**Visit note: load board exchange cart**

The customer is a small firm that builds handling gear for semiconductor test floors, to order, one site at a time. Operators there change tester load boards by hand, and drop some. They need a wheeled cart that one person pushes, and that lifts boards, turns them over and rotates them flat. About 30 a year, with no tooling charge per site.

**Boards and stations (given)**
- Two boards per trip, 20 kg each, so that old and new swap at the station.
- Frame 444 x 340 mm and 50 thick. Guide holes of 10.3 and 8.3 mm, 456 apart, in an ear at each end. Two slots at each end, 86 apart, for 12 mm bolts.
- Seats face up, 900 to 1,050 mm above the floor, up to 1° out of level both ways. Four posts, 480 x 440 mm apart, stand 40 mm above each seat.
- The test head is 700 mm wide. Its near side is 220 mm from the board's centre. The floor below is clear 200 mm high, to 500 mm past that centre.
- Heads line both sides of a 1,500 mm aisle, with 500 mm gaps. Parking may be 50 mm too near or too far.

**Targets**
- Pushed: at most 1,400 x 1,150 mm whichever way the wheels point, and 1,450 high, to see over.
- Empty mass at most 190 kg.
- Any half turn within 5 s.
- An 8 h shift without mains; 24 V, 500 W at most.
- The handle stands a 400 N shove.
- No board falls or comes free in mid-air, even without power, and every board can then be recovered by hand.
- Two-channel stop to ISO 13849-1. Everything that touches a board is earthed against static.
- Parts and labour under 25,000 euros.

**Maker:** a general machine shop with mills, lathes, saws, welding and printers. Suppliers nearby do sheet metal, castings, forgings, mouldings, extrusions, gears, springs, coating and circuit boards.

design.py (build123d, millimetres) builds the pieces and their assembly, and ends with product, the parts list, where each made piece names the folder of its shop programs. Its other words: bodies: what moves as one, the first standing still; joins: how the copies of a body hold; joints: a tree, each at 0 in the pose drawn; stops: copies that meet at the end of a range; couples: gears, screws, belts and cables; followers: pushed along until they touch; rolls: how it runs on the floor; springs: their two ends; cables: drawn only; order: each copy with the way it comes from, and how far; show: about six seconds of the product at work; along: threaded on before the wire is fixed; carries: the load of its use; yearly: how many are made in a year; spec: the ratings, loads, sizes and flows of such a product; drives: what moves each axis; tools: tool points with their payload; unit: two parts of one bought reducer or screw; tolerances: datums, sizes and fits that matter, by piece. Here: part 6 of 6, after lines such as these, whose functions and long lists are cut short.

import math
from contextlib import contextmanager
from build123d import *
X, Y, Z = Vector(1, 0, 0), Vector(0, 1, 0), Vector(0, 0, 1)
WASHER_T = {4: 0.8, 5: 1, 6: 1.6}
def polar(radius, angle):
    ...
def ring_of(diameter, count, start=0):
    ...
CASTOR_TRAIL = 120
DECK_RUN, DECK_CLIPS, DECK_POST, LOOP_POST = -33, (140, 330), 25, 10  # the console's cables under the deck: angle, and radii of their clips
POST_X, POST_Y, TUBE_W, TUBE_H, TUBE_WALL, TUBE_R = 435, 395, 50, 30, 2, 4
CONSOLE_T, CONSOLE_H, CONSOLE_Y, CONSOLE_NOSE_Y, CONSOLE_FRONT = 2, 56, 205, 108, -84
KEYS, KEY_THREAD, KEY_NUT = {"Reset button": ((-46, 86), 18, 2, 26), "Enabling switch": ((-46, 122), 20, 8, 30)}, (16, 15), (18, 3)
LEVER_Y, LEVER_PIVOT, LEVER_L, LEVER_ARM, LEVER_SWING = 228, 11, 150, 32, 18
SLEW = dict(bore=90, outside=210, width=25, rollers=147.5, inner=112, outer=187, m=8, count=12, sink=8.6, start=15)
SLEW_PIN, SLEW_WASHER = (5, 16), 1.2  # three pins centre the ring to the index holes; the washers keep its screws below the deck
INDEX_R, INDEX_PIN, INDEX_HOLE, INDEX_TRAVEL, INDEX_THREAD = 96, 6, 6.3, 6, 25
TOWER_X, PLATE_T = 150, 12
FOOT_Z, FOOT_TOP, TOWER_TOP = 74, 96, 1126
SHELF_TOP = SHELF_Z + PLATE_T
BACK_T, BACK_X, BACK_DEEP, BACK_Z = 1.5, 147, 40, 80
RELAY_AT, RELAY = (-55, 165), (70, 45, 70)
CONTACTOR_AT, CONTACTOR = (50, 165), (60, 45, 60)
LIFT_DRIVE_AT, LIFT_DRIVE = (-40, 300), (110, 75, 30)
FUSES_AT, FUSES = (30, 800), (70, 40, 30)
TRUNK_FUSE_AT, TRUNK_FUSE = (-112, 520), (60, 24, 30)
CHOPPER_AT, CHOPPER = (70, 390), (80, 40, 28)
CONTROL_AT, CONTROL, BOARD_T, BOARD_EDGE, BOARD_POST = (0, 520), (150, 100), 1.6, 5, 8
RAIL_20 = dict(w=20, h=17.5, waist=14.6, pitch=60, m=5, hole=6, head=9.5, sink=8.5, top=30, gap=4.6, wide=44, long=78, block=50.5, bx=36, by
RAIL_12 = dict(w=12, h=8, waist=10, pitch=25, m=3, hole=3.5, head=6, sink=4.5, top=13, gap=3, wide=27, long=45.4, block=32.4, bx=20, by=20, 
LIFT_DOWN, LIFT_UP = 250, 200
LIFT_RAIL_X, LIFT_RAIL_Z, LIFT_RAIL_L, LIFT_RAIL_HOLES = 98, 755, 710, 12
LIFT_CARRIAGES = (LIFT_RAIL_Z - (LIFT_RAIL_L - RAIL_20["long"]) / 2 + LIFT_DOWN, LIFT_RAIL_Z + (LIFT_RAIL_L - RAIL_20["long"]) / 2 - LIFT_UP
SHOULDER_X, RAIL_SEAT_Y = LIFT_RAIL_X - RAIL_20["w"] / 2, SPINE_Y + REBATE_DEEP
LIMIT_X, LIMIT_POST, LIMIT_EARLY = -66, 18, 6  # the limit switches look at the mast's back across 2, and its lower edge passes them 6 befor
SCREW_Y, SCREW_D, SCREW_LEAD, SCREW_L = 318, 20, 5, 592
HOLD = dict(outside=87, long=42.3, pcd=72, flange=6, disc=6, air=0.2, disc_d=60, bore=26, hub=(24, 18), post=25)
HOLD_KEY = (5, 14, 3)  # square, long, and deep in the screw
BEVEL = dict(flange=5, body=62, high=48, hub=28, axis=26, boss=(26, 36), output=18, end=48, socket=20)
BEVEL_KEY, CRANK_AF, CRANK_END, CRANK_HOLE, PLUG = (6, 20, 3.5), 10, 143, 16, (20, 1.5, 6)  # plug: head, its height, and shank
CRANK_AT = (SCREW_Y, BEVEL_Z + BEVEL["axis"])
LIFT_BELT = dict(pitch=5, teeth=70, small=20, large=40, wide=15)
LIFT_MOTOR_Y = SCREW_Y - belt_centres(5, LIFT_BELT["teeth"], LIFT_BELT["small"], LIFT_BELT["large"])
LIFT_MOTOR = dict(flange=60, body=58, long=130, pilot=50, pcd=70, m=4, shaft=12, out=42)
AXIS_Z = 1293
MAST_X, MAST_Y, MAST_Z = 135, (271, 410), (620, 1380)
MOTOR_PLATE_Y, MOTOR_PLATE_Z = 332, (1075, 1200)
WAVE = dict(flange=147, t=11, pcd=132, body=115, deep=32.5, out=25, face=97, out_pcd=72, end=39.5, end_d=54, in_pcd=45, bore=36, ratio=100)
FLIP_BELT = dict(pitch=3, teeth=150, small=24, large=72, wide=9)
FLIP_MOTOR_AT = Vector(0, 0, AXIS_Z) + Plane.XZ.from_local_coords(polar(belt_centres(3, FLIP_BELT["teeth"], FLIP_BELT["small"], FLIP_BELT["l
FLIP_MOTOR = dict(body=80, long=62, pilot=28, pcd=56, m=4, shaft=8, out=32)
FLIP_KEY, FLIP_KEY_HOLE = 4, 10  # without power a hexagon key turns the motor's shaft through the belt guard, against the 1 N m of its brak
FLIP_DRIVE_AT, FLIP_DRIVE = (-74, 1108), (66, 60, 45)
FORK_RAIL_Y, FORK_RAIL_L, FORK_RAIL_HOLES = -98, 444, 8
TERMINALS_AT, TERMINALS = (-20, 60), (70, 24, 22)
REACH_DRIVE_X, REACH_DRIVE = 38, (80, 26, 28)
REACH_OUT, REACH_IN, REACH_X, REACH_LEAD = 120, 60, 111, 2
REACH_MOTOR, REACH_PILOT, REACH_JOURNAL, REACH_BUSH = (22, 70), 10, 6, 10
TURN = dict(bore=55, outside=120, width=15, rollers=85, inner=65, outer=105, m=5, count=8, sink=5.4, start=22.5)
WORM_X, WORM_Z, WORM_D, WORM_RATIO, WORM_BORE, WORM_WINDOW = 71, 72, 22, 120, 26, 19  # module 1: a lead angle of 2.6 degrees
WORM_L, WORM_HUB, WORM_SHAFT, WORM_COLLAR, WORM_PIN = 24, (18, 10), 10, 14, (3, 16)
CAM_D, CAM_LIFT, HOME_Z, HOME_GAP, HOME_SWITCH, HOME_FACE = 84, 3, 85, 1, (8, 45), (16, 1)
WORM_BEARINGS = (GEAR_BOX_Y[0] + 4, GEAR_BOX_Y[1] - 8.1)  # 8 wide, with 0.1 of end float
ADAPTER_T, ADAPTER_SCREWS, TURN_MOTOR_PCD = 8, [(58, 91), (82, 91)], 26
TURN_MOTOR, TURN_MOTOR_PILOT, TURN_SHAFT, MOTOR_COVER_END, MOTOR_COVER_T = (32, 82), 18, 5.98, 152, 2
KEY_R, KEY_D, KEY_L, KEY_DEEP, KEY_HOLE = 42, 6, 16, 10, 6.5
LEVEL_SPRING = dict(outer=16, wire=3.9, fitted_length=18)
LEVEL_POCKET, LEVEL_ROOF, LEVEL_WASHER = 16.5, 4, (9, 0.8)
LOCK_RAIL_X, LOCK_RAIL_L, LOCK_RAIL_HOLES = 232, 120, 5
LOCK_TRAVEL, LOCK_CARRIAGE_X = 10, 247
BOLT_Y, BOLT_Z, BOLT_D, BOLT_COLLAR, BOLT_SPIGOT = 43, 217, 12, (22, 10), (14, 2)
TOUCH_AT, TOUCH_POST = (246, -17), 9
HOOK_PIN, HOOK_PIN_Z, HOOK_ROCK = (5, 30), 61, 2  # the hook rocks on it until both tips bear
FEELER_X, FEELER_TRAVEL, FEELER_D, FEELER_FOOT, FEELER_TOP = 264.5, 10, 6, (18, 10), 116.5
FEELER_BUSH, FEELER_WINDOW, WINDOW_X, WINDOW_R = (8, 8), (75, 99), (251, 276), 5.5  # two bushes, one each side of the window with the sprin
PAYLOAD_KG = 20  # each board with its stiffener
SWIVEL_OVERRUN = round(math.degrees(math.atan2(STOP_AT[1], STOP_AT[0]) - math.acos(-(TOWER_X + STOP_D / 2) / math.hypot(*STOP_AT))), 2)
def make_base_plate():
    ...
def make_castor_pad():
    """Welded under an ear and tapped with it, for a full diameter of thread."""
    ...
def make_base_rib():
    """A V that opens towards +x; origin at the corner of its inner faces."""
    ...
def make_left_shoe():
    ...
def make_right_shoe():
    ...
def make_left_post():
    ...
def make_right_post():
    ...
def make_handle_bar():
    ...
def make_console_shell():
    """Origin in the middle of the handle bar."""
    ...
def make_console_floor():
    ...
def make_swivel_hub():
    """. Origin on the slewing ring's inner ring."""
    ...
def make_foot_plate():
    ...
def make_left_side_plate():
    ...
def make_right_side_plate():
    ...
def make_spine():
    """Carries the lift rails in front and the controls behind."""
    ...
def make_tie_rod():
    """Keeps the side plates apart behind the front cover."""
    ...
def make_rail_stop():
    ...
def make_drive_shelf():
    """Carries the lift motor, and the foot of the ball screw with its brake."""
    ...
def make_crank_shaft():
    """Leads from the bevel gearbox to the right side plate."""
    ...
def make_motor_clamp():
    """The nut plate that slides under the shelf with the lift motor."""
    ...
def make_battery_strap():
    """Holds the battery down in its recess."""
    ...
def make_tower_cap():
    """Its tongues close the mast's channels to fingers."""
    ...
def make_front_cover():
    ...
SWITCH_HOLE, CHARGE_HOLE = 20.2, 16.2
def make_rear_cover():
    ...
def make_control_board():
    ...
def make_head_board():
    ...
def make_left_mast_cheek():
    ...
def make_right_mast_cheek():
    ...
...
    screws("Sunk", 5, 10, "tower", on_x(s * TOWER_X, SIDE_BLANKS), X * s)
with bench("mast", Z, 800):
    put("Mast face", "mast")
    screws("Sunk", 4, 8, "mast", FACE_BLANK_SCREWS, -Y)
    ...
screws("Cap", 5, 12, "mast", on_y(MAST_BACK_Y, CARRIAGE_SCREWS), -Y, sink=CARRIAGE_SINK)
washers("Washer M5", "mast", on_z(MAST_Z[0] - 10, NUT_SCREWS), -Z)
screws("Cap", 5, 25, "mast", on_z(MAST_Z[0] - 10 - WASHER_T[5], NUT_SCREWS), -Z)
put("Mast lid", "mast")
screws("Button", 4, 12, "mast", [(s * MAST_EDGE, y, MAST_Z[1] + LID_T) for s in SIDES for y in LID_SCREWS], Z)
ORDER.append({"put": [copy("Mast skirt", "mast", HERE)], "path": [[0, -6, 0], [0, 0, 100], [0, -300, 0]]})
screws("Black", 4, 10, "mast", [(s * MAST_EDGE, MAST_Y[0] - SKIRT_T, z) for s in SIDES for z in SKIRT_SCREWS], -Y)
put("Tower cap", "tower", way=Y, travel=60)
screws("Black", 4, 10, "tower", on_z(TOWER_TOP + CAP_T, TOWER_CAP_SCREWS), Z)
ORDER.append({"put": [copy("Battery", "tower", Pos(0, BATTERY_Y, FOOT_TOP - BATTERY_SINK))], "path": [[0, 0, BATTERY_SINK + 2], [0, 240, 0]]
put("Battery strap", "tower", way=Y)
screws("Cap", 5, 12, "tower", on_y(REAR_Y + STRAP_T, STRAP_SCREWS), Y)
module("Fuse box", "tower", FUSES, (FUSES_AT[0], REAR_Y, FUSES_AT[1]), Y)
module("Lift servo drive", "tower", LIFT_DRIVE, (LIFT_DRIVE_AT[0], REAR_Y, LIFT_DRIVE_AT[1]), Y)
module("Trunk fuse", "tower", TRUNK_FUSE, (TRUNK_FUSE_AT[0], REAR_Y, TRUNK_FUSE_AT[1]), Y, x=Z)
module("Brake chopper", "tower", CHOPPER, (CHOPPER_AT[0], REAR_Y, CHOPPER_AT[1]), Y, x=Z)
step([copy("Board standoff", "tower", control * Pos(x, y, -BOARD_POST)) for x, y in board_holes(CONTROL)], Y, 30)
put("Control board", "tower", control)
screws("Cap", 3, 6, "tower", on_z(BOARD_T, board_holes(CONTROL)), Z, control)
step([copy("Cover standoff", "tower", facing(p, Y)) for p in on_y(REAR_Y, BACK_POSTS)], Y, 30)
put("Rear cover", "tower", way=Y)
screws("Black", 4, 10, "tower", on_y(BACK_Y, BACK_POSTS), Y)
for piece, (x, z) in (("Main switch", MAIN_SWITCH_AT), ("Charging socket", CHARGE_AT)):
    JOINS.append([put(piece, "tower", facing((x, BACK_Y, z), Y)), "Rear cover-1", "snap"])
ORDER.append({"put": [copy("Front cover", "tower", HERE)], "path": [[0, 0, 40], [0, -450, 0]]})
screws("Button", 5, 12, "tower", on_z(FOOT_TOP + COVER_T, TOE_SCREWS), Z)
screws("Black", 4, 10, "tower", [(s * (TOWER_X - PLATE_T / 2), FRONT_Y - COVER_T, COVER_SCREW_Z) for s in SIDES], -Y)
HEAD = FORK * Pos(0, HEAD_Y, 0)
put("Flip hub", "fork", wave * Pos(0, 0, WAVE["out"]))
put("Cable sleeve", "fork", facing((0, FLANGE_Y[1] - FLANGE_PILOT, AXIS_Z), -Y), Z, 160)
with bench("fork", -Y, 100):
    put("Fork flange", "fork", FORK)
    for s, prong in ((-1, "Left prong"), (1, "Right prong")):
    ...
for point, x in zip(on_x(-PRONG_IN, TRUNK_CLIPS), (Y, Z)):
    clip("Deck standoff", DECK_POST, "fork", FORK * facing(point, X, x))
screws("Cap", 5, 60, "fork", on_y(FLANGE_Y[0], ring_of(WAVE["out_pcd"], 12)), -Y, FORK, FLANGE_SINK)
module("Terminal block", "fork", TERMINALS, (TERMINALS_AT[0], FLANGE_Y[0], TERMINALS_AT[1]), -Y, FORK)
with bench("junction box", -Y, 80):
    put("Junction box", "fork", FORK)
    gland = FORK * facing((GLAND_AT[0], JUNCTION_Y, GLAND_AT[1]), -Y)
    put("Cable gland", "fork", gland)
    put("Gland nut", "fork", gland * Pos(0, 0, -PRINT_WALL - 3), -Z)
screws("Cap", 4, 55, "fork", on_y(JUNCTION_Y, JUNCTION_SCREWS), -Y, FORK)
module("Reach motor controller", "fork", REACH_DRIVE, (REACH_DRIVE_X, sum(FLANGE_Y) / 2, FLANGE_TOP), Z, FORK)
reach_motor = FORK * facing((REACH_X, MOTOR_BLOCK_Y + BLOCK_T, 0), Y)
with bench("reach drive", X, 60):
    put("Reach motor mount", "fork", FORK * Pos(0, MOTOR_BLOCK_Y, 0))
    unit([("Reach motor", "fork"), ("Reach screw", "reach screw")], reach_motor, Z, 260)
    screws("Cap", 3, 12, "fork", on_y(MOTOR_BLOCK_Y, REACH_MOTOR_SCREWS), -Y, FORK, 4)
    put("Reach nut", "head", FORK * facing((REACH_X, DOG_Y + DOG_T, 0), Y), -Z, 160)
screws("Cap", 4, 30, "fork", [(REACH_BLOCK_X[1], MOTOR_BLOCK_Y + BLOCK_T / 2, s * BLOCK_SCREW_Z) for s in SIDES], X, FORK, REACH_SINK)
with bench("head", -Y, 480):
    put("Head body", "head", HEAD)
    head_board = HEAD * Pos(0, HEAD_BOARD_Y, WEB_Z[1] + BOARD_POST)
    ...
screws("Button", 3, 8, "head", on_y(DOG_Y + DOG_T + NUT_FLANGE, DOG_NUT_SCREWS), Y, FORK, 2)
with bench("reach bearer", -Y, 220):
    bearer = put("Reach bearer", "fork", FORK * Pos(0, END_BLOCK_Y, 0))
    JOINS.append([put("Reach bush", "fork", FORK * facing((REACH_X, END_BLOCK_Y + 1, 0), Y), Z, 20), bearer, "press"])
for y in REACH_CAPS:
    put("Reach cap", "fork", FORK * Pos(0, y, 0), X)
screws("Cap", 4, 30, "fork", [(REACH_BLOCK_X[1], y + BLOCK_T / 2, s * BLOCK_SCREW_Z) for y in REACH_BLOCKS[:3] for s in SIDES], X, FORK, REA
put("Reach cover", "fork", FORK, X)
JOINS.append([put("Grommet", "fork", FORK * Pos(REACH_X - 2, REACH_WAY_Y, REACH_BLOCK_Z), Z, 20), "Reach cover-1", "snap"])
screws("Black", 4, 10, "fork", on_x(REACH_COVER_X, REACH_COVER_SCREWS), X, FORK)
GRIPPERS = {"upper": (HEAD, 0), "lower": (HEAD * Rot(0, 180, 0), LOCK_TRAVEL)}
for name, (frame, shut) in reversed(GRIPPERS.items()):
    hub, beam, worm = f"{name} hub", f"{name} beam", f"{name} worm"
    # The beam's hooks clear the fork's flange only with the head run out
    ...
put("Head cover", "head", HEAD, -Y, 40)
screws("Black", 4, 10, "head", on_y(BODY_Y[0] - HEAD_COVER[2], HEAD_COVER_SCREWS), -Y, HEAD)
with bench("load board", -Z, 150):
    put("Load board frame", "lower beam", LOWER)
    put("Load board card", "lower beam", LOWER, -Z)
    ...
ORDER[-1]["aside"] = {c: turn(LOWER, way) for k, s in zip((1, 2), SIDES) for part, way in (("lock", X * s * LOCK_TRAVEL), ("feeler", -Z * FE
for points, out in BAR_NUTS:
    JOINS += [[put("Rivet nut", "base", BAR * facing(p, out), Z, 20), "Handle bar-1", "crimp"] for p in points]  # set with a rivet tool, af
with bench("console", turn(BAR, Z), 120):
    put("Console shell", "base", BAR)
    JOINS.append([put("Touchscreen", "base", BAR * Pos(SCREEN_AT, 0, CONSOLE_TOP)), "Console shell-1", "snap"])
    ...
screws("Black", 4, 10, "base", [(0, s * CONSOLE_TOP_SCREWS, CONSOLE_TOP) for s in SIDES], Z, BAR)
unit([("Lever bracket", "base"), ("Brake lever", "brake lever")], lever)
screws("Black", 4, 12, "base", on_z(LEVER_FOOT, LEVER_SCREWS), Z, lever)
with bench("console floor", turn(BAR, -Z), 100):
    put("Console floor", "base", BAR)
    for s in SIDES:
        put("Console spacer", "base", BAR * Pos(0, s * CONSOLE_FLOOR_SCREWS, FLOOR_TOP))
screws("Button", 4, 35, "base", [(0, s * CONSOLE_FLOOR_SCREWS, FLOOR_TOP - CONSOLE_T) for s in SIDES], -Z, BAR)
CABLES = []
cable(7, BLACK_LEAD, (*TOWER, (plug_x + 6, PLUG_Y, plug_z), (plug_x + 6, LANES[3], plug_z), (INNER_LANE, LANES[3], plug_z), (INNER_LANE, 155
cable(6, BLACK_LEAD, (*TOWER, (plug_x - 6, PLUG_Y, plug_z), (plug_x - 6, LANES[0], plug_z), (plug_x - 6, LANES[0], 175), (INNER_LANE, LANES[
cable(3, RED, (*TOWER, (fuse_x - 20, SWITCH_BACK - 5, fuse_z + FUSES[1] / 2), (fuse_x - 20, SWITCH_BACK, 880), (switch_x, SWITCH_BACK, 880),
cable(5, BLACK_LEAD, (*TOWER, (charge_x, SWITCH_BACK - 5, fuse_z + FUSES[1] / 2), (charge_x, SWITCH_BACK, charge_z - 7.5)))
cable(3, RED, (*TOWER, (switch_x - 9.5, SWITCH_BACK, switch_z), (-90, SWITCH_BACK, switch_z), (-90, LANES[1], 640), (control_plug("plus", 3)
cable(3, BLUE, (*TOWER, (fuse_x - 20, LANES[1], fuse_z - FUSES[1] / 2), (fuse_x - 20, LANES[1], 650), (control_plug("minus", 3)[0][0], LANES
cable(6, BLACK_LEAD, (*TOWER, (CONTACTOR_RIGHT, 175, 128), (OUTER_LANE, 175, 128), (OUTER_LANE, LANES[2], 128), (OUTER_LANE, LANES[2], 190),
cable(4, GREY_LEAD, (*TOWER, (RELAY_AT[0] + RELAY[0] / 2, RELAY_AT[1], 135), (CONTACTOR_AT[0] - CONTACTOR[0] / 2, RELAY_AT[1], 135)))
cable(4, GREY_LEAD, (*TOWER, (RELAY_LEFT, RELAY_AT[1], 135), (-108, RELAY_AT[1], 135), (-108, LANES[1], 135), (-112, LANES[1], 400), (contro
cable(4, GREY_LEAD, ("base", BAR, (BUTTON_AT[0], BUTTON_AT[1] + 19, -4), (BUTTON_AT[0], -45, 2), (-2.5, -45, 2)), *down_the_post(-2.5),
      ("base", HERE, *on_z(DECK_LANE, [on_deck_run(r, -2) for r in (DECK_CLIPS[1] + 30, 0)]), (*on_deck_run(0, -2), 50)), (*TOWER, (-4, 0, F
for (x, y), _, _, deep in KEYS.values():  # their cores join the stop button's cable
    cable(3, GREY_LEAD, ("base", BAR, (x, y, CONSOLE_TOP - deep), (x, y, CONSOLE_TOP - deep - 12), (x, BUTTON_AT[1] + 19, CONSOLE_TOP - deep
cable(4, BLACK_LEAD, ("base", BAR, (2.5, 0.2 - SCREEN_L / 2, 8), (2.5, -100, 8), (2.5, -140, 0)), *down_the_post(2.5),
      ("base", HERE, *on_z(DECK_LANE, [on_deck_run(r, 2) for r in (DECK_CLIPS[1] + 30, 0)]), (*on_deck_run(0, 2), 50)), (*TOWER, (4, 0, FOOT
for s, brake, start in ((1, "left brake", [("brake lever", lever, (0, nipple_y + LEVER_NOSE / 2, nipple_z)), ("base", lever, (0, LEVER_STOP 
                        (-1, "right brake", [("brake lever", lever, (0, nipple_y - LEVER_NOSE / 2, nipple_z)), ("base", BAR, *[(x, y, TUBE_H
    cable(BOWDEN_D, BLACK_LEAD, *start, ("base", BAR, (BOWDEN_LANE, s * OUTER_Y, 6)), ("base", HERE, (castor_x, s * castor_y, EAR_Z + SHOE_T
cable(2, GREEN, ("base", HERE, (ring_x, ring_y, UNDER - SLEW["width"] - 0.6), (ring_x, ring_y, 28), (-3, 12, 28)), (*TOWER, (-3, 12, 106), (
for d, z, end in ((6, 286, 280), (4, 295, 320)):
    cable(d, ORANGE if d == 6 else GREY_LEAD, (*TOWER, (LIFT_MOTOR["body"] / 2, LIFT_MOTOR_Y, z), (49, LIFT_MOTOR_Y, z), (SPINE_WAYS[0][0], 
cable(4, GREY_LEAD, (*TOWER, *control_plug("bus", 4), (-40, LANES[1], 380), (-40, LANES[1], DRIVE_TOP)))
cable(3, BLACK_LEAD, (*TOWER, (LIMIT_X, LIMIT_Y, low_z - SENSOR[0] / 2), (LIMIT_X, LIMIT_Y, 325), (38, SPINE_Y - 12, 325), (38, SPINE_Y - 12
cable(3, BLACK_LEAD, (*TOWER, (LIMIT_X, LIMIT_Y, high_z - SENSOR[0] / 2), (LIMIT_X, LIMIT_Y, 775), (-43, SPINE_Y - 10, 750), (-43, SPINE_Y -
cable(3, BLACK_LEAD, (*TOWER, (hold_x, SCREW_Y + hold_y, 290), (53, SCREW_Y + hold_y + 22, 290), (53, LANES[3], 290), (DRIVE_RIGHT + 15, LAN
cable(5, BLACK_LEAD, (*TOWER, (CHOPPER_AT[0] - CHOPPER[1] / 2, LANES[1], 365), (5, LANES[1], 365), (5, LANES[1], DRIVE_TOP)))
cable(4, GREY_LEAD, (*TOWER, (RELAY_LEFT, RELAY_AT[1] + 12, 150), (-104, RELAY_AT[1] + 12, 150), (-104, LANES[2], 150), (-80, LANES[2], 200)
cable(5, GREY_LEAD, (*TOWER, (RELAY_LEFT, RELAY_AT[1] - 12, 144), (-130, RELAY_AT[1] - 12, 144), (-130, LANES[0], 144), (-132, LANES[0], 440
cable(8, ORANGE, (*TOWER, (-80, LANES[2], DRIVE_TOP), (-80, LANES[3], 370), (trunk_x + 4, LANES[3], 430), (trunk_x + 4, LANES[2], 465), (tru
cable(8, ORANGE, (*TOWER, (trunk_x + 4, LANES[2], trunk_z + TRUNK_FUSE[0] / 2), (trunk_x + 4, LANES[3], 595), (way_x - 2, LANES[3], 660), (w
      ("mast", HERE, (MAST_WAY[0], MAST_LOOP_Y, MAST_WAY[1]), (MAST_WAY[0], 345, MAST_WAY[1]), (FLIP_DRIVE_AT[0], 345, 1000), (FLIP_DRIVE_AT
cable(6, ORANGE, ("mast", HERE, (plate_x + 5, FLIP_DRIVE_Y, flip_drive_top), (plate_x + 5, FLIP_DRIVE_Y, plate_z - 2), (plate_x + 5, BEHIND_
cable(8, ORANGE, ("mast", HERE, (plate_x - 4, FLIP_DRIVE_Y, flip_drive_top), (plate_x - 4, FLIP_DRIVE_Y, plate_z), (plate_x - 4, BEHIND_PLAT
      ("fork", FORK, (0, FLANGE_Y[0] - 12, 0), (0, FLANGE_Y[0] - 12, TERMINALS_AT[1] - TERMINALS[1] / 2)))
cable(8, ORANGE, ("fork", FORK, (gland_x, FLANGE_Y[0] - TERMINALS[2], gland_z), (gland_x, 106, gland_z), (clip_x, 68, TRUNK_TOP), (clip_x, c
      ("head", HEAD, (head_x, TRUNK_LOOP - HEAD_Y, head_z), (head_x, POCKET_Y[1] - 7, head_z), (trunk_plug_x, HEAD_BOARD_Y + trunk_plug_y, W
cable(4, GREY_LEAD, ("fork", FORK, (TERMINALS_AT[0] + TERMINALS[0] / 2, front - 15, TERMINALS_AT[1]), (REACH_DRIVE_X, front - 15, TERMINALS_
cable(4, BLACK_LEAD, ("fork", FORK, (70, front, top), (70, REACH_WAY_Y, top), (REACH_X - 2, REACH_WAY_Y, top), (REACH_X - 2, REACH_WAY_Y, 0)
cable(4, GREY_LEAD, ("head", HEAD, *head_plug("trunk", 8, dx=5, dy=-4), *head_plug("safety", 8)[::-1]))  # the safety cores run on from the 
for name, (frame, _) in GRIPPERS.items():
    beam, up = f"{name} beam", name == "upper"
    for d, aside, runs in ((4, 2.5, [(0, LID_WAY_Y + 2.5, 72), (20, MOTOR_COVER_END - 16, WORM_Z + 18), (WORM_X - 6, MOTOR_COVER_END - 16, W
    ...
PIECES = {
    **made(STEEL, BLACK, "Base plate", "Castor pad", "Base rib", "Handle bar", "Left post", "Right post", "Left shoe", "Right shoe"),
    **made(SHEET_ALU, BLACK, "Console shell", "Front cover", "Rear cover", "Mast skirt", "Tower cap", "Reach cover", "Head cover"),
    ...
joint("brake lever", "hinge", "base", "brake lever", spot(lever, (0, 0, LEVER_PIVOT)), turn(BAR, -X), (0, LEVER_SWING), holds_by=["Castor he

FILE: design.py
joint("swivel", "hinge", "base", "tower", (0, 0, UNDER), Z, (-180 - SWIVEL_OVERRUN, SWIVEL_OVERRUN), after={"index": INDEX_TRAVEL}, holds_by=["Index pin-1", "Base plate-1"])
joint("index", "slide", "tower", "index", (0, -INDEX_R, FOOT_TOP), Z, (0, INDEX_TRAVEL), holds_by="hand")
joint("lift", "slide", "tower", "mast", (0, RAIL_SEAT_Y, LIFT_CARRIAGES[0]), Z, (-LIFT_DOWN, LIFT_UP))
joint("lift screw", "hinge", "tower", "lift screw", (0, SCREW_Y, SHOULDER_Z), Z)
joint("lift rotor", "hinge", "tower", "lift rotor", (0, LIFT_MOTOR_Y, SHELF_TOP), Z)
joint("crank", "hinge", "tower", "crank", (BEVEL["boss"][1], *CRANK_AT), X)
joint("flip", "hinge", "mast", "fork", (0, MAST_Y[0], AXIS_Z), Y, (-180, 180))
joint("flip input", "hinge", "mast", "flip input", (0, MAST_Y[0], AXIS_Z), Y)
joint("flip rotor", "hinge", "mast", "flip rotor", (FLIP_MOTOR_AT.X, MOTOR_PLATE_Y + PLATE_T, FLIP_MOTOR_AT.Z), Y)
joint("reach", "slide", "fork", "head", spot(HEAD, (0, 0, 0)), -Y, (-REACH_IN, REACH_OUT))
joint("reach screw", "hinge", "fork", "reach screw", spot(reach_motor, (0, 0, 0)), Y)
JOINTS.sort(key=lambda j: ["base", "tower", "mast", "fork", "head", j["on"]].index(j["on"]))


def copies(piece, shape):
    return [place * shape for place in PLACES[piece]]


if __name__ == "__main__":
    assembly = Compound(children=[
        *copies("Base plate", make_base_plate()),  # Base plate
        *copies("Base rib", make_base_rib()),  # Base rib
        *copies("Handle bar", make_handle_bar()),  # Handle bar
        *copies("Left post", make_left_post()),  # Left post
        *copies("Left shoe", make_left_shoe()),  # Left shoe
        *copies("Right post", make_right_post()),  # Right post
        *copies("Right shoe", make_right_shoe()),  # Right shoe
        *copies("Black screw M8x16", make_button_screw(8, 16)),  # Black screw M8x16
        *copies("Castor pad", make_castor_pad()),  # Castor pad
        *copies("Braked castor head", make_castor_head()),  # Braked castor head
        *copies("Braked castor fork", make_braked_fork()),  # Braked castor fork
        *copies("Braked castor wheel", make_castor_wheel()),  # Braked castor wheel
        *copies("Castor head", make_hollow_castor_head()),  # Castor head
        *copies("Castor fork", make_plain_fork()),  # Castor fork
        *copies("Castor wheel", make_castor_wheel()),  # Castor wheel
        *copies("Deck standoff", make_standoff(4, 7, DECK_POST, 8)),  # Deck standoff
        *copies("Cable clip", make_cable_clip()),  # Cable clip
        *copies("Button screw M4x8", make_button_screw(4, 8)),  # Button screw M4x8
        *copies("Swivel stop", make_swivel_stop()),  # Swivel stop
        *copies("Brake pad", make_brake_pad()),  # Brake pad
        *copies("Centring pin", make_grooved_pin(*SLEW_PIN)),  # Centring pin
        *copies("Slewing outer ring", make_roller_outer(SLEW)),  # Slewing outer ring
        *copies("Slewing inner ring", make_roller_inner(SLEW)),  # Slewing inner ring
        *copies("Safety washer M8", make_ring(13, 8.4, SLEW_WASHER)),  # Safety washer M8
        *copies("Cap screw M8x25", make_cap_screw(8, 25)),  # Cap screw M8x25
        *copies("Swivel hub", make_swivel_hub()),  # Swivel hub
        *copies("Foot plate", make_foot_plate()),  # Foot plate
        *copies("Cap screw M8x45", make_cap_screw(8, 45)),  # Cap screw M8x45
        *copies("Index plunger", make_plunger_body()),  # Index plunger
        *copies("Index pin", make_plunger_pin()),  # Index pin
        *copies("Safety relay", make_module(RELAY)),  # Safety relay
        *copies("Cap screw M4x12", make_cap_screw(4, 12)),  # Cap screw M4x12
        *copies("Contactor", make_module(CONTACTOR)),  # Contactor
        *copies("Left side plate", make_left_side_plate()),  # Left side plate
        *copies("Sunk screw M5x25", make_sunk_screw(5, 25)),  # Sunk screw M5x25
        *copies("Spine", make_spine()),  # Spine
        *copies("Lift rail", make_rail(RAIL_20, LIFT_RAIL_L, LIFT_RAIL_HOLES)),  # Lift rail
        *copies("Cap screw M5x18", make_cap_screw(5, 18)),  # Cap screw M5x18
        *copies("Lift carriage", make_carriage(RAIL_20)),  # Lift carriage
        *copies("Rail stop", make_rail_stop()),  # Rail stop
        *copies("Cap screw M4x25", make_cap_screw(4, 25)),  # Cap screw M4x25
        *copies("Limit standoff", make_standoff(3, 5.5, LIMIT_POST, 6)),  # Limit standoff
        *copies("Proximity switch", make_sensor()),  # Proximity switch
        *copies("Cap screw M3x12", make_cap_screw(3, 12)),  # Cap screw M3x12
        *copies("Loop standoff", make_standoff(4, 7, LOOP_POST, 8)),  # Loop standoff
        *copies("Drive shelf", make_drive_shelf()),  # Drive shelf
        *copies("Screw support", make_support_housing()),  # Screw support
        *copies("Screw support rings", make_support_inner()),  # Screw support rings
        *copies("Cap screw M5x25", make_cap_screw(5, 25)),  # Cap screw M5x25
        *copies("Brake standoff", make_standoff(4, 7, HOLD["post"], 8)),  # Brake standoff
        *copies("Screw brake", make_screw_brake()),  # Screw brake
        *copies("Screw brake disc", make_screw_brake_disc()),  # Screw brake disc
        *copies("Bevel gearbox", make_bevel_case()),  # Bevel gearbox
        *copies("Bevel gearbox hub", make_bevel_hub()),  # Bevel gearbox hub
        *copies("Bevel gearbox output", make_bevel_output()),  # Bevel gearbox output
        *copies("Cap screw M4x55", make_cap_screw(4, 55)),  # Cap screw M4x55
        *copies("Ball screw", make_ball_screw()),  # Ball screw
        *copies("Ball nut", make_ball_nut()),  # Ball nut
        *copies("Parallel key", make_parallel_key(HOLD_KEY)),  # Parallel key
        *copies("Gearbox key", make_parallel_key(BEVEL_KEY)),  # Gearbox key
        *copies("Screw lock nut", make_ring(24, JOURNAL[0], 8)),  # Screw lock nut
        *copies("Lift motor", make_servo_case(LIFT_MOTOR)),  # Lift motor
        *copies("Lift motor shaft", make_motor_shaft(LIFT_MOTOR["shaft"], LIFT_MOTOR["out"], LIFT_MOTOR["long"] - 14, 26)),  # Lift motor shaft
        *copies("Motor clamp", make_motor_clamp()),  # Motor clamp
        *copies("Lift motor pulley", make_pulley(LIFT_BELT, "small", LIFT_MOTOR["shaft"], 8)),  # Lift motor pulley
        *copies("Set screw M4x6", make_set_screw(6)),  # Set screw M4x6
        *copies("Lift screw pulley", make_pulley(LIFT_BELT, "large", DRIVE_END[0], 8)),  # Lift screw pulley
        *copies("Lift belt", make_belt(LIFT_BELT)),  # Lift belt
        *copies("Tie rod", make_tie_rod()),  # Tie rod
        *copies("Crank shaft", make_crank_shaft()),  # Crank shaft
        *copies("Right side plate", make_right_side_plate()),  # Right side plate
        *copies("Blanking plug", make_blanking_plug()),  # Blanking plug
        *copies("Dowel pin", make_dowel()),  # Dowel pin
        *copies("Sunk screw M5x10", make_sunk_screw(5, 10)),  # Sunk screw M5x10
        *copies("Mast face", make_mast_face()),  # Mast face
        *copies("Sunk screw M4x8", make_sunk_screw(4, 8)),  # Sunk screw M4x8
        *copies("Flip reducer", make_wave_housing()),  # Flip reducer
        *copies("Flip reducer output", make_wave_output()),  # Flip reducer output
        *copies("Flip reducer input", make_wave_input()),  # Flip reducer input
        *copies("Flip input pulley", make_input_pulley()),  # Flip input pulley
        *copies("Cap screw M4x16", make_cap_screw(4, 16)),  # Cap screw M4x16
        *copies("Left mast cheek", make_left_mast_cheek()),  # Left mast cheek
        *copies("Motor plate", make_motor_plate()),  # Motor plate
        *copies("Flip motor", make_flat_motor(FLIP_MOTOR)),  # Flip motor
        *copies("Flip motor shaft", make_motor_shaft(FLIP_MOTOR["shaft"], FLIP_MOTOR["out"], FLIP_MOTOR["long"] - 14, 20, FLIP_KEY)),  # Flip motor shaft
        *copies("Washer M4", make_ring(9, 4.3, WASHER_T[4])),  # Washer M4
        *copies("Cap screw M4x20", make_cap_screw(4, 20)),  # Cap screw M4x20
        *copies("Flip motor pulley", make_pulley(FLIP_BELT, "small", FLIP_MOTOR["shaft"], 6)),  # Flip motor pulley
        *copies("Flip servo drive", make_module(FLIP_DRIVE)),  # Flip servo drive
        *copies("Flip belt", make_belt(FLIP_BELT)),  # Flip belt
        *copies("Belt guard", make_belt_guard()),  # Belt guard
        *copies("Mast floor", make_mast_floor()),  # Mast floor
        *copies("Mast back", make_mast_back()),  # Mast back
        *copies("Mast hood", make_mast_hood()),  # Mast hood
        *copies("Right mast cheek", make_right_mast_cheek()),  # Right mast cheek
        *copies("Cap screw M5x12", make_cap_screw(5, 12)),  # Cap screw M5x12
        *copies("Washer M5", make_ring(10, 5.3, WASHER_T[5])),  # Washer M5
        *copies("Mast lid", make_mast_lid()),  # Mast lid
        *copies("Button screw M4x12", make_button_screw(4, 12)),  # Button screw M4x12
        *copies("Mast skirt", make_mast_skirt()),  # Mast skirt
        *copies("Black screw M4x10", make_button_screw(4, 10)),  # Black screw M4x10
        *copies("Tower cap", make_tower_cap()),  # Tower cap
        *copies("Battery", make_battery()),  # Battery
        *copies("Battery strap", make_battery_strap()),  # Battery strap
        *copies("Fuse box", make_module(FUSES)),  # Fuse box
        *copies("Lift servo drive", make_module(LIFT_DRIVE)),  # Lift servo drive
        *copies("Trunk fuse", make_module(TRUNK_FUSE)),  # Trunk fuse
        *copies("Brake chopper", make_module(CHOPPER)),  # Brake chopper
        *copies("Board standoff", make_standoff(3, 5.5, BOARD_POST, 6)),  # Board standoff
        *copies("Control board", make_control_board()),  # Control board
        *copies("Cap screw M3x6", make_cap_screw(3, 6)),  # Cap screw M3x6
        *copies("Cover standoff", make_standoff(4, 7, BACK_DEEP, 8)),  # Cover standoff
        *copies("Rear cover", make_rear_cover()),  # Rear cover
        *copies("Main switch", make_panel_part(SWITCH_HOLE, 23, 5, 22)),  # Main switch
        *copies("Charging socket", make_panel_part(CHARGE_HOLE, 20, 3, 22)),  # Charging socket
        *copies("Front cover", make_front_cover()),  # Front cover
        *copies("Button screw M5x12", make_button_screw(5, 12)),  # Button screw M5x12
        *copies("Flip hub", make_flip_hub()),  # Flip hub
        *copies("Cable sleeve", make_cable_sleeve()),  # Cable sleeve
        *copies("Fork flange", make_fork_flange()),  # Fork flange
        *copies("Left prong", make_left_prong()),  # Left prong
        *copies("Fork rail", make_rail(RAIL_20, FORK_RAIL_L, FORK_RAIL_HOLES)),  # Fork rail
        *copies("Rail cap", make_ring(RAIL_20["head"] + 0.04, 0, 2.5)),  # Rail cap
        *copies("Cap screw M8x35", make_cap_screw(8, 35)),  # Cap screw M8x35
        *copies("Right prong", make_right_prong()),  # Right prong
        *copies("Cap screw M5x60", make_cap_screw(5, 60)),  # Cap screw M5x60
        *copies("Terminal block", make_module(TERMINALS)),  # Terminal block
        *copies("Junction box", make_junction_box()),  # Junction box
        *copies("Cable gland", make_gland(8)),  # Cable gland
        *copies("Gland nut", make_thin_nut(16, 20, 3)),  # Gland nut
        *copies("Reach motor controller", make_module(REACH_DRIVE)),  # Reach motor controller
        *copies("Reach motor mount", make_reach_motor_mount()),  # Reach motor mount
        *copies("Reach motor", make_gear_motor(*REACH_MOTOR, REACH_PILOT, 6, ring_of(REACH_MOTOR_PCD, 2))),  # Reach motor
        *copies("Reach screw", make_reach_screw()),  # Reach screw
        *copies("Reach nut", make_reach_nut()),  # Reach nut
        *copies("Cap screw M4x30", make_cap_screw(4, 30)),  # Cap screw M4x30
        *copies("Head body", make_head_body()),  # Head body
        *copies("Head board", make_head_board()),  # Head board
        *copies("Head cheek", make_head_cheek()),  # Head cheek
        *copies("Head carriage", make_carriage(RAIL_20)),  # Head carriage
        *copies("Cap screw M5x10", make_cap_screw(5, 10)),  # Cap screw M5x10
        *copies("Button screw M4x30", make_button_screw(4, 30)),  # Button screw M4x30
        *copies("Reach dog", make_reach_dog()),  # Reach dog
        *copies("Button screw M3x8", make_button_screw(3, 8)),  # Button screw M3x8
        *copies("Reach bearer", make_reach_bearer()),  # Reach bearer
        *copies("Reach bush", make_ring(REACH_BUSH + 0.05, REACH_JOURNAL, 10)),  # Reach bush
        *copies("Reach cap", make_reach_cap()),  # Reach cap
        *copies("Reach cover", make_reach_cover()),  # Reach cover
        *copies("Grommet", make_grommet()),  # Grommet
        *copies("Rotary housing", make_rotary_housing()),  # Rotary housing
        *copies("Turn outer ring", make_roller_outer(TURN)),  # Turn outer ring
        *copies("Turn inner ring", make_roller_inner(TURN)),  # Turn inner ring
        *copies("Cap screw M5x16", make_cap_screw(5, 16)),  # Cap screw M5x16
        *copies("Worm bearing outer ring", make_ring(WORM_BORE, 15.3, 8)),  # Worm bearing outer ring
        *copies("Worm bearing inner ring", make_ring(15.1, 10, 8)),  # Worm bearing inner ring
        *copies("Wheel hub", make_wheel_hub()),  # Wheel hub
        *copies("Worm wheel", make_worm_wheel()),  # Worm wheel
        *copies("Cap screw M5x35", make_cap_screw(5, 35)),  # Cap screw M5x35
        *copies("Worm shaft", make_worm_shaft()),  # Worm shaft
        *copies("Worm", make_worm()),  # Worm

        *copies("Worm pin", make_grooved_pin(*WORM_PIN)),  # Worm pin
        *copies("Worm spacer", make_ring(WORM_COLLAR, WORM_SHAFT + 0.2, -WORM_L / 2 - WORM_BEARINGS[0] - 8)),  # Worm spacer
        *copies("Motor adapter", make_motor_adapter()),  # Motor adapter
        *copies("Turn motor", make_gear_motor(*TURN_MOTOR, TURN_MOTOR_PILOT, 6, ring_of(TURN_MOTOR_PCD, 4, 45))),  # Turn motor
        *copies("Turn motor shaft", make_motor_shaft(TURN_SHAFT, 24, 20, 14)),  # Turn motor shaft
        *copies("Cap screw M3x8", make_cap_screw(3, 8)),  # Cap screw M3x8
        *copies("Worm washer", make_ring(15, 5.3, 1.2)),  # Worm washer
        *copies("Button screw M5x10", make_button_screw(5, 10)),  # Button screw M5x10
        *copies("Motor cover", make_motor_cover()),  # Motor cover
        *copies("Home switch", make_ring(HOME_SWITCH[0], 0, HOME_SWITCH[1])),  # Home switch
        *copies("Home switch nut", make_thin_nut(HOME_SWITCH[0], 13, 4)),  # Home switch nut
        *copies("Gear lid", make_gear_lid()),  # Gear lid
        *copies("Shaft seal", make_shaft_seal()),  # Shaft seal
        *copies("Beam", make_beam()),  # Beam
        *copies("Align key", make_grooved_pin(KEY_D, KEY_L)),  # Align key
        *copies("Level spring", make_coil(LEVEL_SPRING)),  # Level spring
        *copies("Level plunger", make_level_plunger()),  # Level plunger
        *copies("Large washer M3", make_ring(LEVEL_WASHER[0], 3.2, LEVEL_WASHER[1])),  # Large washer M3
        *copies("Align hub", make_align_hub()),  # Align hub
        *copies("Align bearing outer ring", make_ball_ring(False)),  # Align bearing outer ring
        *copies("Align bearing inner ring", make_ball_ring(True)),  # Align bearing inner ring
        *copies("Align pivot", make_align_pivot()),  # Align pivot
        *copies("Circlip", make_circlip()),  # Circlip
        *copies("Lock rail", make_rail(RAIL_12, LOCK_RAIL_L, LOCK_RAIL_HOLES)),  # Lock rail
        *copies("Cap screw M3x10", make_cap_screw(3, 10)),  # Cap screw M3x10
        *copies("Lock carriage", make_carriage(RAIL_12)),  # Lock carriage
        *copies("Touch standoff", make_standoff(3, 5.5, TOUCH_POST, 6)),  # Touch standoff
        *copies("Guide pin", make_guide_pin()),  # Guide pin
        *copies("Align spring", make_align_spring()),  # Align spring
        *copies("Contact block", make_contact_block()),  # Contact block
        *copies("Board switch", make_sensor()),  # Board switch
        *copies("Set screw M4x16", make_set_screw(16)),  # Set screw M4x16
        *copies("Lock cheek", make_lock_cheek()),  # Lock cheek
        *copies("Lock plate", make_lock_plate()),  # Lock plate
        *copies("Lock bolt", make_lock_bolt()),  # Lock bolt
        *copies("Sunk screw M5x16", make_sunk_screw(5, 16)),  # Sunk screw M5x16
        *copies("Sunk screw M4x16", make_sunk_screw(4, 16)),  # Sunk screw M4x16
        *copies("Lock actuator", make_actuator_case()),  # Lock actuator
        *copies("Lock actuator rod", make_actuator_rod()),  # Lock actuator rod
        *copies("Lock tongue", make_lock_tongue()),  # Lock tongue
        *copies("Button screw M3x10", make_button_screw(3, 10)),  # Button screw M3x10
        *copies("Feeler holder", make_feeler_holder()),  # Feeler holder
        *copies("Feeler bush", make_ring(FEELER_BUSH[0] + 0.05, FEELER_D, FEELER_BUSH[1])),  # Feeler bush
        *copies("Feeler spring", make_feeler_spring()),  # Feeler spring
        *copies("Feeler sleeve", make_feeler_sleeve()),  # Feeler sleeve
        *copies("Washer M6", make_ring(12, 6.4, WASHER_T[6])),  # Washer M6
        *copies("Feeler rod", make_feeler_rod()),  # Feeler rod
        *copies("E-clip", make_e_clip()),  # E-clip
        *copies("Cap screw M4x35", make_cap_screw(4, 35)),  # Cap screw M4x35
        *copies("Safety switch", make_safety_switch()),  # Safety switch
        *copies("Cap screw M3x16", make_cap_screw(3, 16)),  # Cap screw M3x16
        *copies("Feeler hook", make_feeler_hook()),  # Feeler hook
        *copies("Hook pin", make_grooved_pin(*HOOK_PIN)),  # Hook pin
        *copies("Feeler tip", make_feeler_tip()),  # Feeler tip
        *copies("Slim guide pin", make_slim_guide_pin()),  # Slim guide pin
        *copies("Cap screw M5x14", make_cap_screw(5, 14)),  # Cap screw M5x14
        *copies("Hub cap", make_hub_cap()),  # Hub cap
        *copies("Sunk screw M4x12", make_sunk_screw(4, 12)),  # Sunk screw M4x12
        *copies("Head cover", make_head_cover()),  # Head cover
        *copies("Load board frame", make_board_frame()),  # Load board frame
        *copies("Load board card", make_board_card()),  # Load board card
        *copies("Load board socket", make_board_socket()),  # Load board socket
        *copies("Load board screw M3x20", make_cap_screw(3, 20)),  # Load board screw M3x20
        *copies("Load board catch", make_board_catch()),  # Load board catch
        *copies("Load board screw M4x35", make_cap_screw(4, 35)),  # Load board screw M4x35
        *copies("Load board handle", make_board_handle()),  # Load board handle
        *copies("Load board screw M3x10", make_cap_screw(3, 10)),  # Load board screw M3x10
        *copies("Rivet nut", make_rivet_nut()),  # Rivet nut
        *copies("Console shell", make_console_shell()),  # Console shell
        *copies("Touchscreen", make_screen()),  # Touchscreen
        *copies("Stop button collar", make_stop_collar()),  # Stop button collar
        *copies("Stop button head", make_stop_head()),  # Stop button head
        *copies("Stop button contacts", make_stop_contacts()),  # Stop button contacts
        *copies("Reset button", make_panel_key("Reset button")),  # Reset button
        *copies("Enabling switch", make_panel_key("Enabling switch")),  # Enabling switch
        *copies("Button nut", make_thin_nut(KEY_THREAD[0], *KEY_NUT)),  # Button nut
        *copies("Lever bracket", make_lever_bracket()),  # Lever bracket
        *copies("Brake lever", make_brake_lever()),  # Brake lever
        *copies("Black screw M4x12", make_button_screw(4, 12)),  # Black screw M4x12
        *copies("Console floor", make_console_floor()),  # Console floor
        *copies("Console spacer", make_ring(10, 4.3, CONSOLE_H - TUBE_H - CONSOLE_T)),  # Console spacer
        *copies("Button screw M4x35", make_button_screw(4, 35)),  # Button screw M4x35
    ])

product = {
    "name": "Load board exchange cart",
    "yearly": 30,
    "pieces": PIECES,
    "bodies": BODIES,
    "joins": JOINS,
    # Before coating, the bare mast is screwed together and squared, each dowel hole is drilled and reamed H7 through both its plates, and the plates are numbered as a set.
    "tolerances": {"together": [[cheek, plate] for cheek in ("Left mast cheek", "Right mast cheek") for plate in ("Mast face", "Mast back")]},
    "joints": JOINTS,
    "stops": STOPS + [
        {"joint": "swivel", "at": SWIVEL_OVERRUN, "between": ["Left side plate-1", "Swivel stop-1"]},
        {"joint": "swivel", "at": -180 - SWIVEL_OVERRUN, "between": ["Right side plate-1", "Swivel stop-2"]},
        {"joint": "lift", "at": LIFT_UP, "between": ["Lift carriage-2", "Rail stop-1"]},
        {"joint": "lift", "at": -LIFT_DOWN, "between": ["Lift carriage-1", "Rail stop-2"]},
        {"joint": "reach", "at": REACH_OUT, "between": ["Reach dog-1", "Reach bearer-1"]},
        {"joint": "reach", "at": -REACH_IN, "between": ["Reach nut-1", "Reach motor mount-1"]},
    ],
    "followers": FOLLOWERS,

    "couples": COUPLES + [
        {"follows": "lift screw", "drive": "lift", "ratio": -360 / SCREW_LEAD, "between": ["Ball screw-1", "Ball nut-1"], "unit": True},
        {"follows": "lift rotor", "drive": "lift screw", "between": ["Lift motor pulley-1", "Lift screw pulley-1"], "belt": "Lift belt-1"},
        {"follows": "crank", "drive": "lift screw", "ratio": 1, "between": ["Bevel gearbox output-1", "Bevel gearbox hub-1"], "unit": True},
        {"follows": "flip input", "drive": "flip", "ratio": -WAVE["ratio"], "between": ["Flip reducer input-1", "Flip reducer output-1"], "unit": True},
        {"follows": "flip rotor", "drive": "flip input", "between": ["Flip motor pulley-1", "Flip input pulley-1"], "belt": "Flip belt-1"},
        {"follows": "reach screw", "drive": "reach", "ratio": 360 / REACH_LEAD, "between": ["Reach screw-1", "Reach nut-1"], "unit": True},
    ],
    "drives": [
        {"joint": "lift", "by": ["Lift motor-1", "Lift motor shaft-1"], "rated": 1400, "peak": 3500, "speed": 100, "brake": True},  # 0.64 N m x 2 on a lead of 5, at 0.87; a brake in the motor, and one on the screw
        {"joint": "flip", "by": ["Flip motor-1", "Flip motor shaft-1"], "rated": 100, "peak": 250, "speed": 60, "brake": True},  # (0.55 N m x 3 x 0.97, less the reducer's own 0.6) x 100
        {"joint": "reach", "by": ["Reach motor-1", "Reach screw-1"], "rated": 200, "peak": 400, "speed": 20},  # 0.2 N m on a lead of 2, at 0.33; the screw locks itself
    ] + DRIVES,
    "tools": [{"on": f"Beam-{k}", "at": spot(frame, (0, 0, BOLT_Z)), "payload_kg": PAYLOAD_KG} for k, (frame, _) in enumerate(reversed(GRIPPERS.values()), 1)],
    "carries": [{"on": [f"Lock bolt-{k}" for k in range(1, 5)], "newtons": 2 * 9.81 * PAYLOAD_KG}],  # the lock holds twice the rated board
    "rolls": {"along": [*polar(1, CASTOR_TRAIL - 180), 0], "wheels": WHEELS},
    "springs": SPRINGS,
    # Rails: battery 25.6 V, 25 A fuse -> (a) two-pole contactor -> drive rail, 24 V 25 A, to the lift drive, the brake chopper (32 V, 100 W) and the trunk's 15 A fuse;
    # (b) 5 A fuse -> main switch -> control board, 24 V 3 A fused, which makes 3.3 V and feeds the safety relay with its coils (1.8 A), the touchscreen, the limit switches and the logic cores
    # of the trunk; (c) 7.5 A fuse <- charging socket, 29 V 5 A from a charger on the wall.
    # Stop button (2 NC), enabling switch (2 channels) and reset button -> grey cable down the right post -> safety relay, whose safe outputs feed the contactor's coil, the torque-off
    # inputs of the lift and flip drives, and all three brake coils. They are on only while the enabling switch is held in its middle position and the control board holds READY at 24 V;
    # after a stop or power-up the reset button comes first. The brakes close at once whatever is left on the drive rail, and the self-locking locks stay shut.
    # Safety switches: the two of a gripper in series, in two tested channels -> head board, copper only -> trunk -> safety relay, as do the four board switches, which give 24 V for "empty".
    # The flip has torque only while each gripper gives 24 V on both its lock channels or from both its board switches: a broken core or a pulled plug gives neither, and stops it.
    # A board switch that says "empty" under a shut lock, or differs from its twin for a second, is a fault; so each is tested at every change of boards.
    # Lift motor, its brake and encoder, and the screw's brake: lift servo drive (10 A, 30 A peak), an orange, a grey and a black lead. The load always pulls on the belt,
    # so the drive takes a loss of torque for a broken belt and closes the screw's brake. Limit switches: control board inputs.
    # Trunk (drive rail 2 x 2.5 mm2; logic 24 V, CAN, safety cores and ESD bond 0.14 mm2): trunk fuse -> flip servo drive -> terminal block -> 3 A fuse -> reach controller
    # (0.5 mm2), and 5 A fuse -> head board (0.75 mm2). Flip motor, brake and encoder: flip servo drive (10 A, 25 A peak), one hybrid lead.
    # Reach motor and encoder: reach controller (2 A); the reach homes on its outer stop, where the beams are free to turn.
    # Turn motors and lock actuators: four H-bridges on the head board (2 A each, 3 A fuse). The turns' absolute encoders (SSI), home, board and touch switches,
    # and the actuators' open switches: head board inputs.
    # ESD bond: a lug under each board switch's screw -> head board, whose plated screw hole joins the head -> trunk -> spine -> green lead -> base -> conductive castors.
    "cables": CABLES,
    "order": ORDER,
    "show": [
        {"move": {"brake lever": LEVER_SWING, "index": INDEX_TRAVEL}, "seconds": 0.3},
        {"move": {"roll": 250, "swivel": -90}, "seconds": 1.5},
        {"move": {"brake lever": 0, "index": 0, "lift": 120}, "seconds": 0.7},
        {"move": {"flip": 180, "reach": REACH_OUT}, "seconds": 1.6},
        {"move": {"lower turn": 90, "upper turn": -90}, "seconds": 1.2},
        {"move": {"lift": -200}, "seconds": 1},
        {"move": {"upper feeler 1": FEELER_TRAVEL, "upper feeler 2": FEELER_TRAVEL}, "seconds": 0.2},
        {"move": {"upper lock 1": LOCK_TRAVEL, "upper lock 2": LOCK_TRAVEL}, "seconds": 0.4},
    ],
    # 500 W with lift and flip at full load; about 40 W over a shift, from 384 Wh.
    "spec": {"grams": 158000, "volts": 24, "watts": 500, "run_hours": 8, "loads": [{"on": "Handle bar-1", "newtons": 400, "way": [-1, 0, 0], "at": spot(BAR, (0, 0, 0))}]},
}
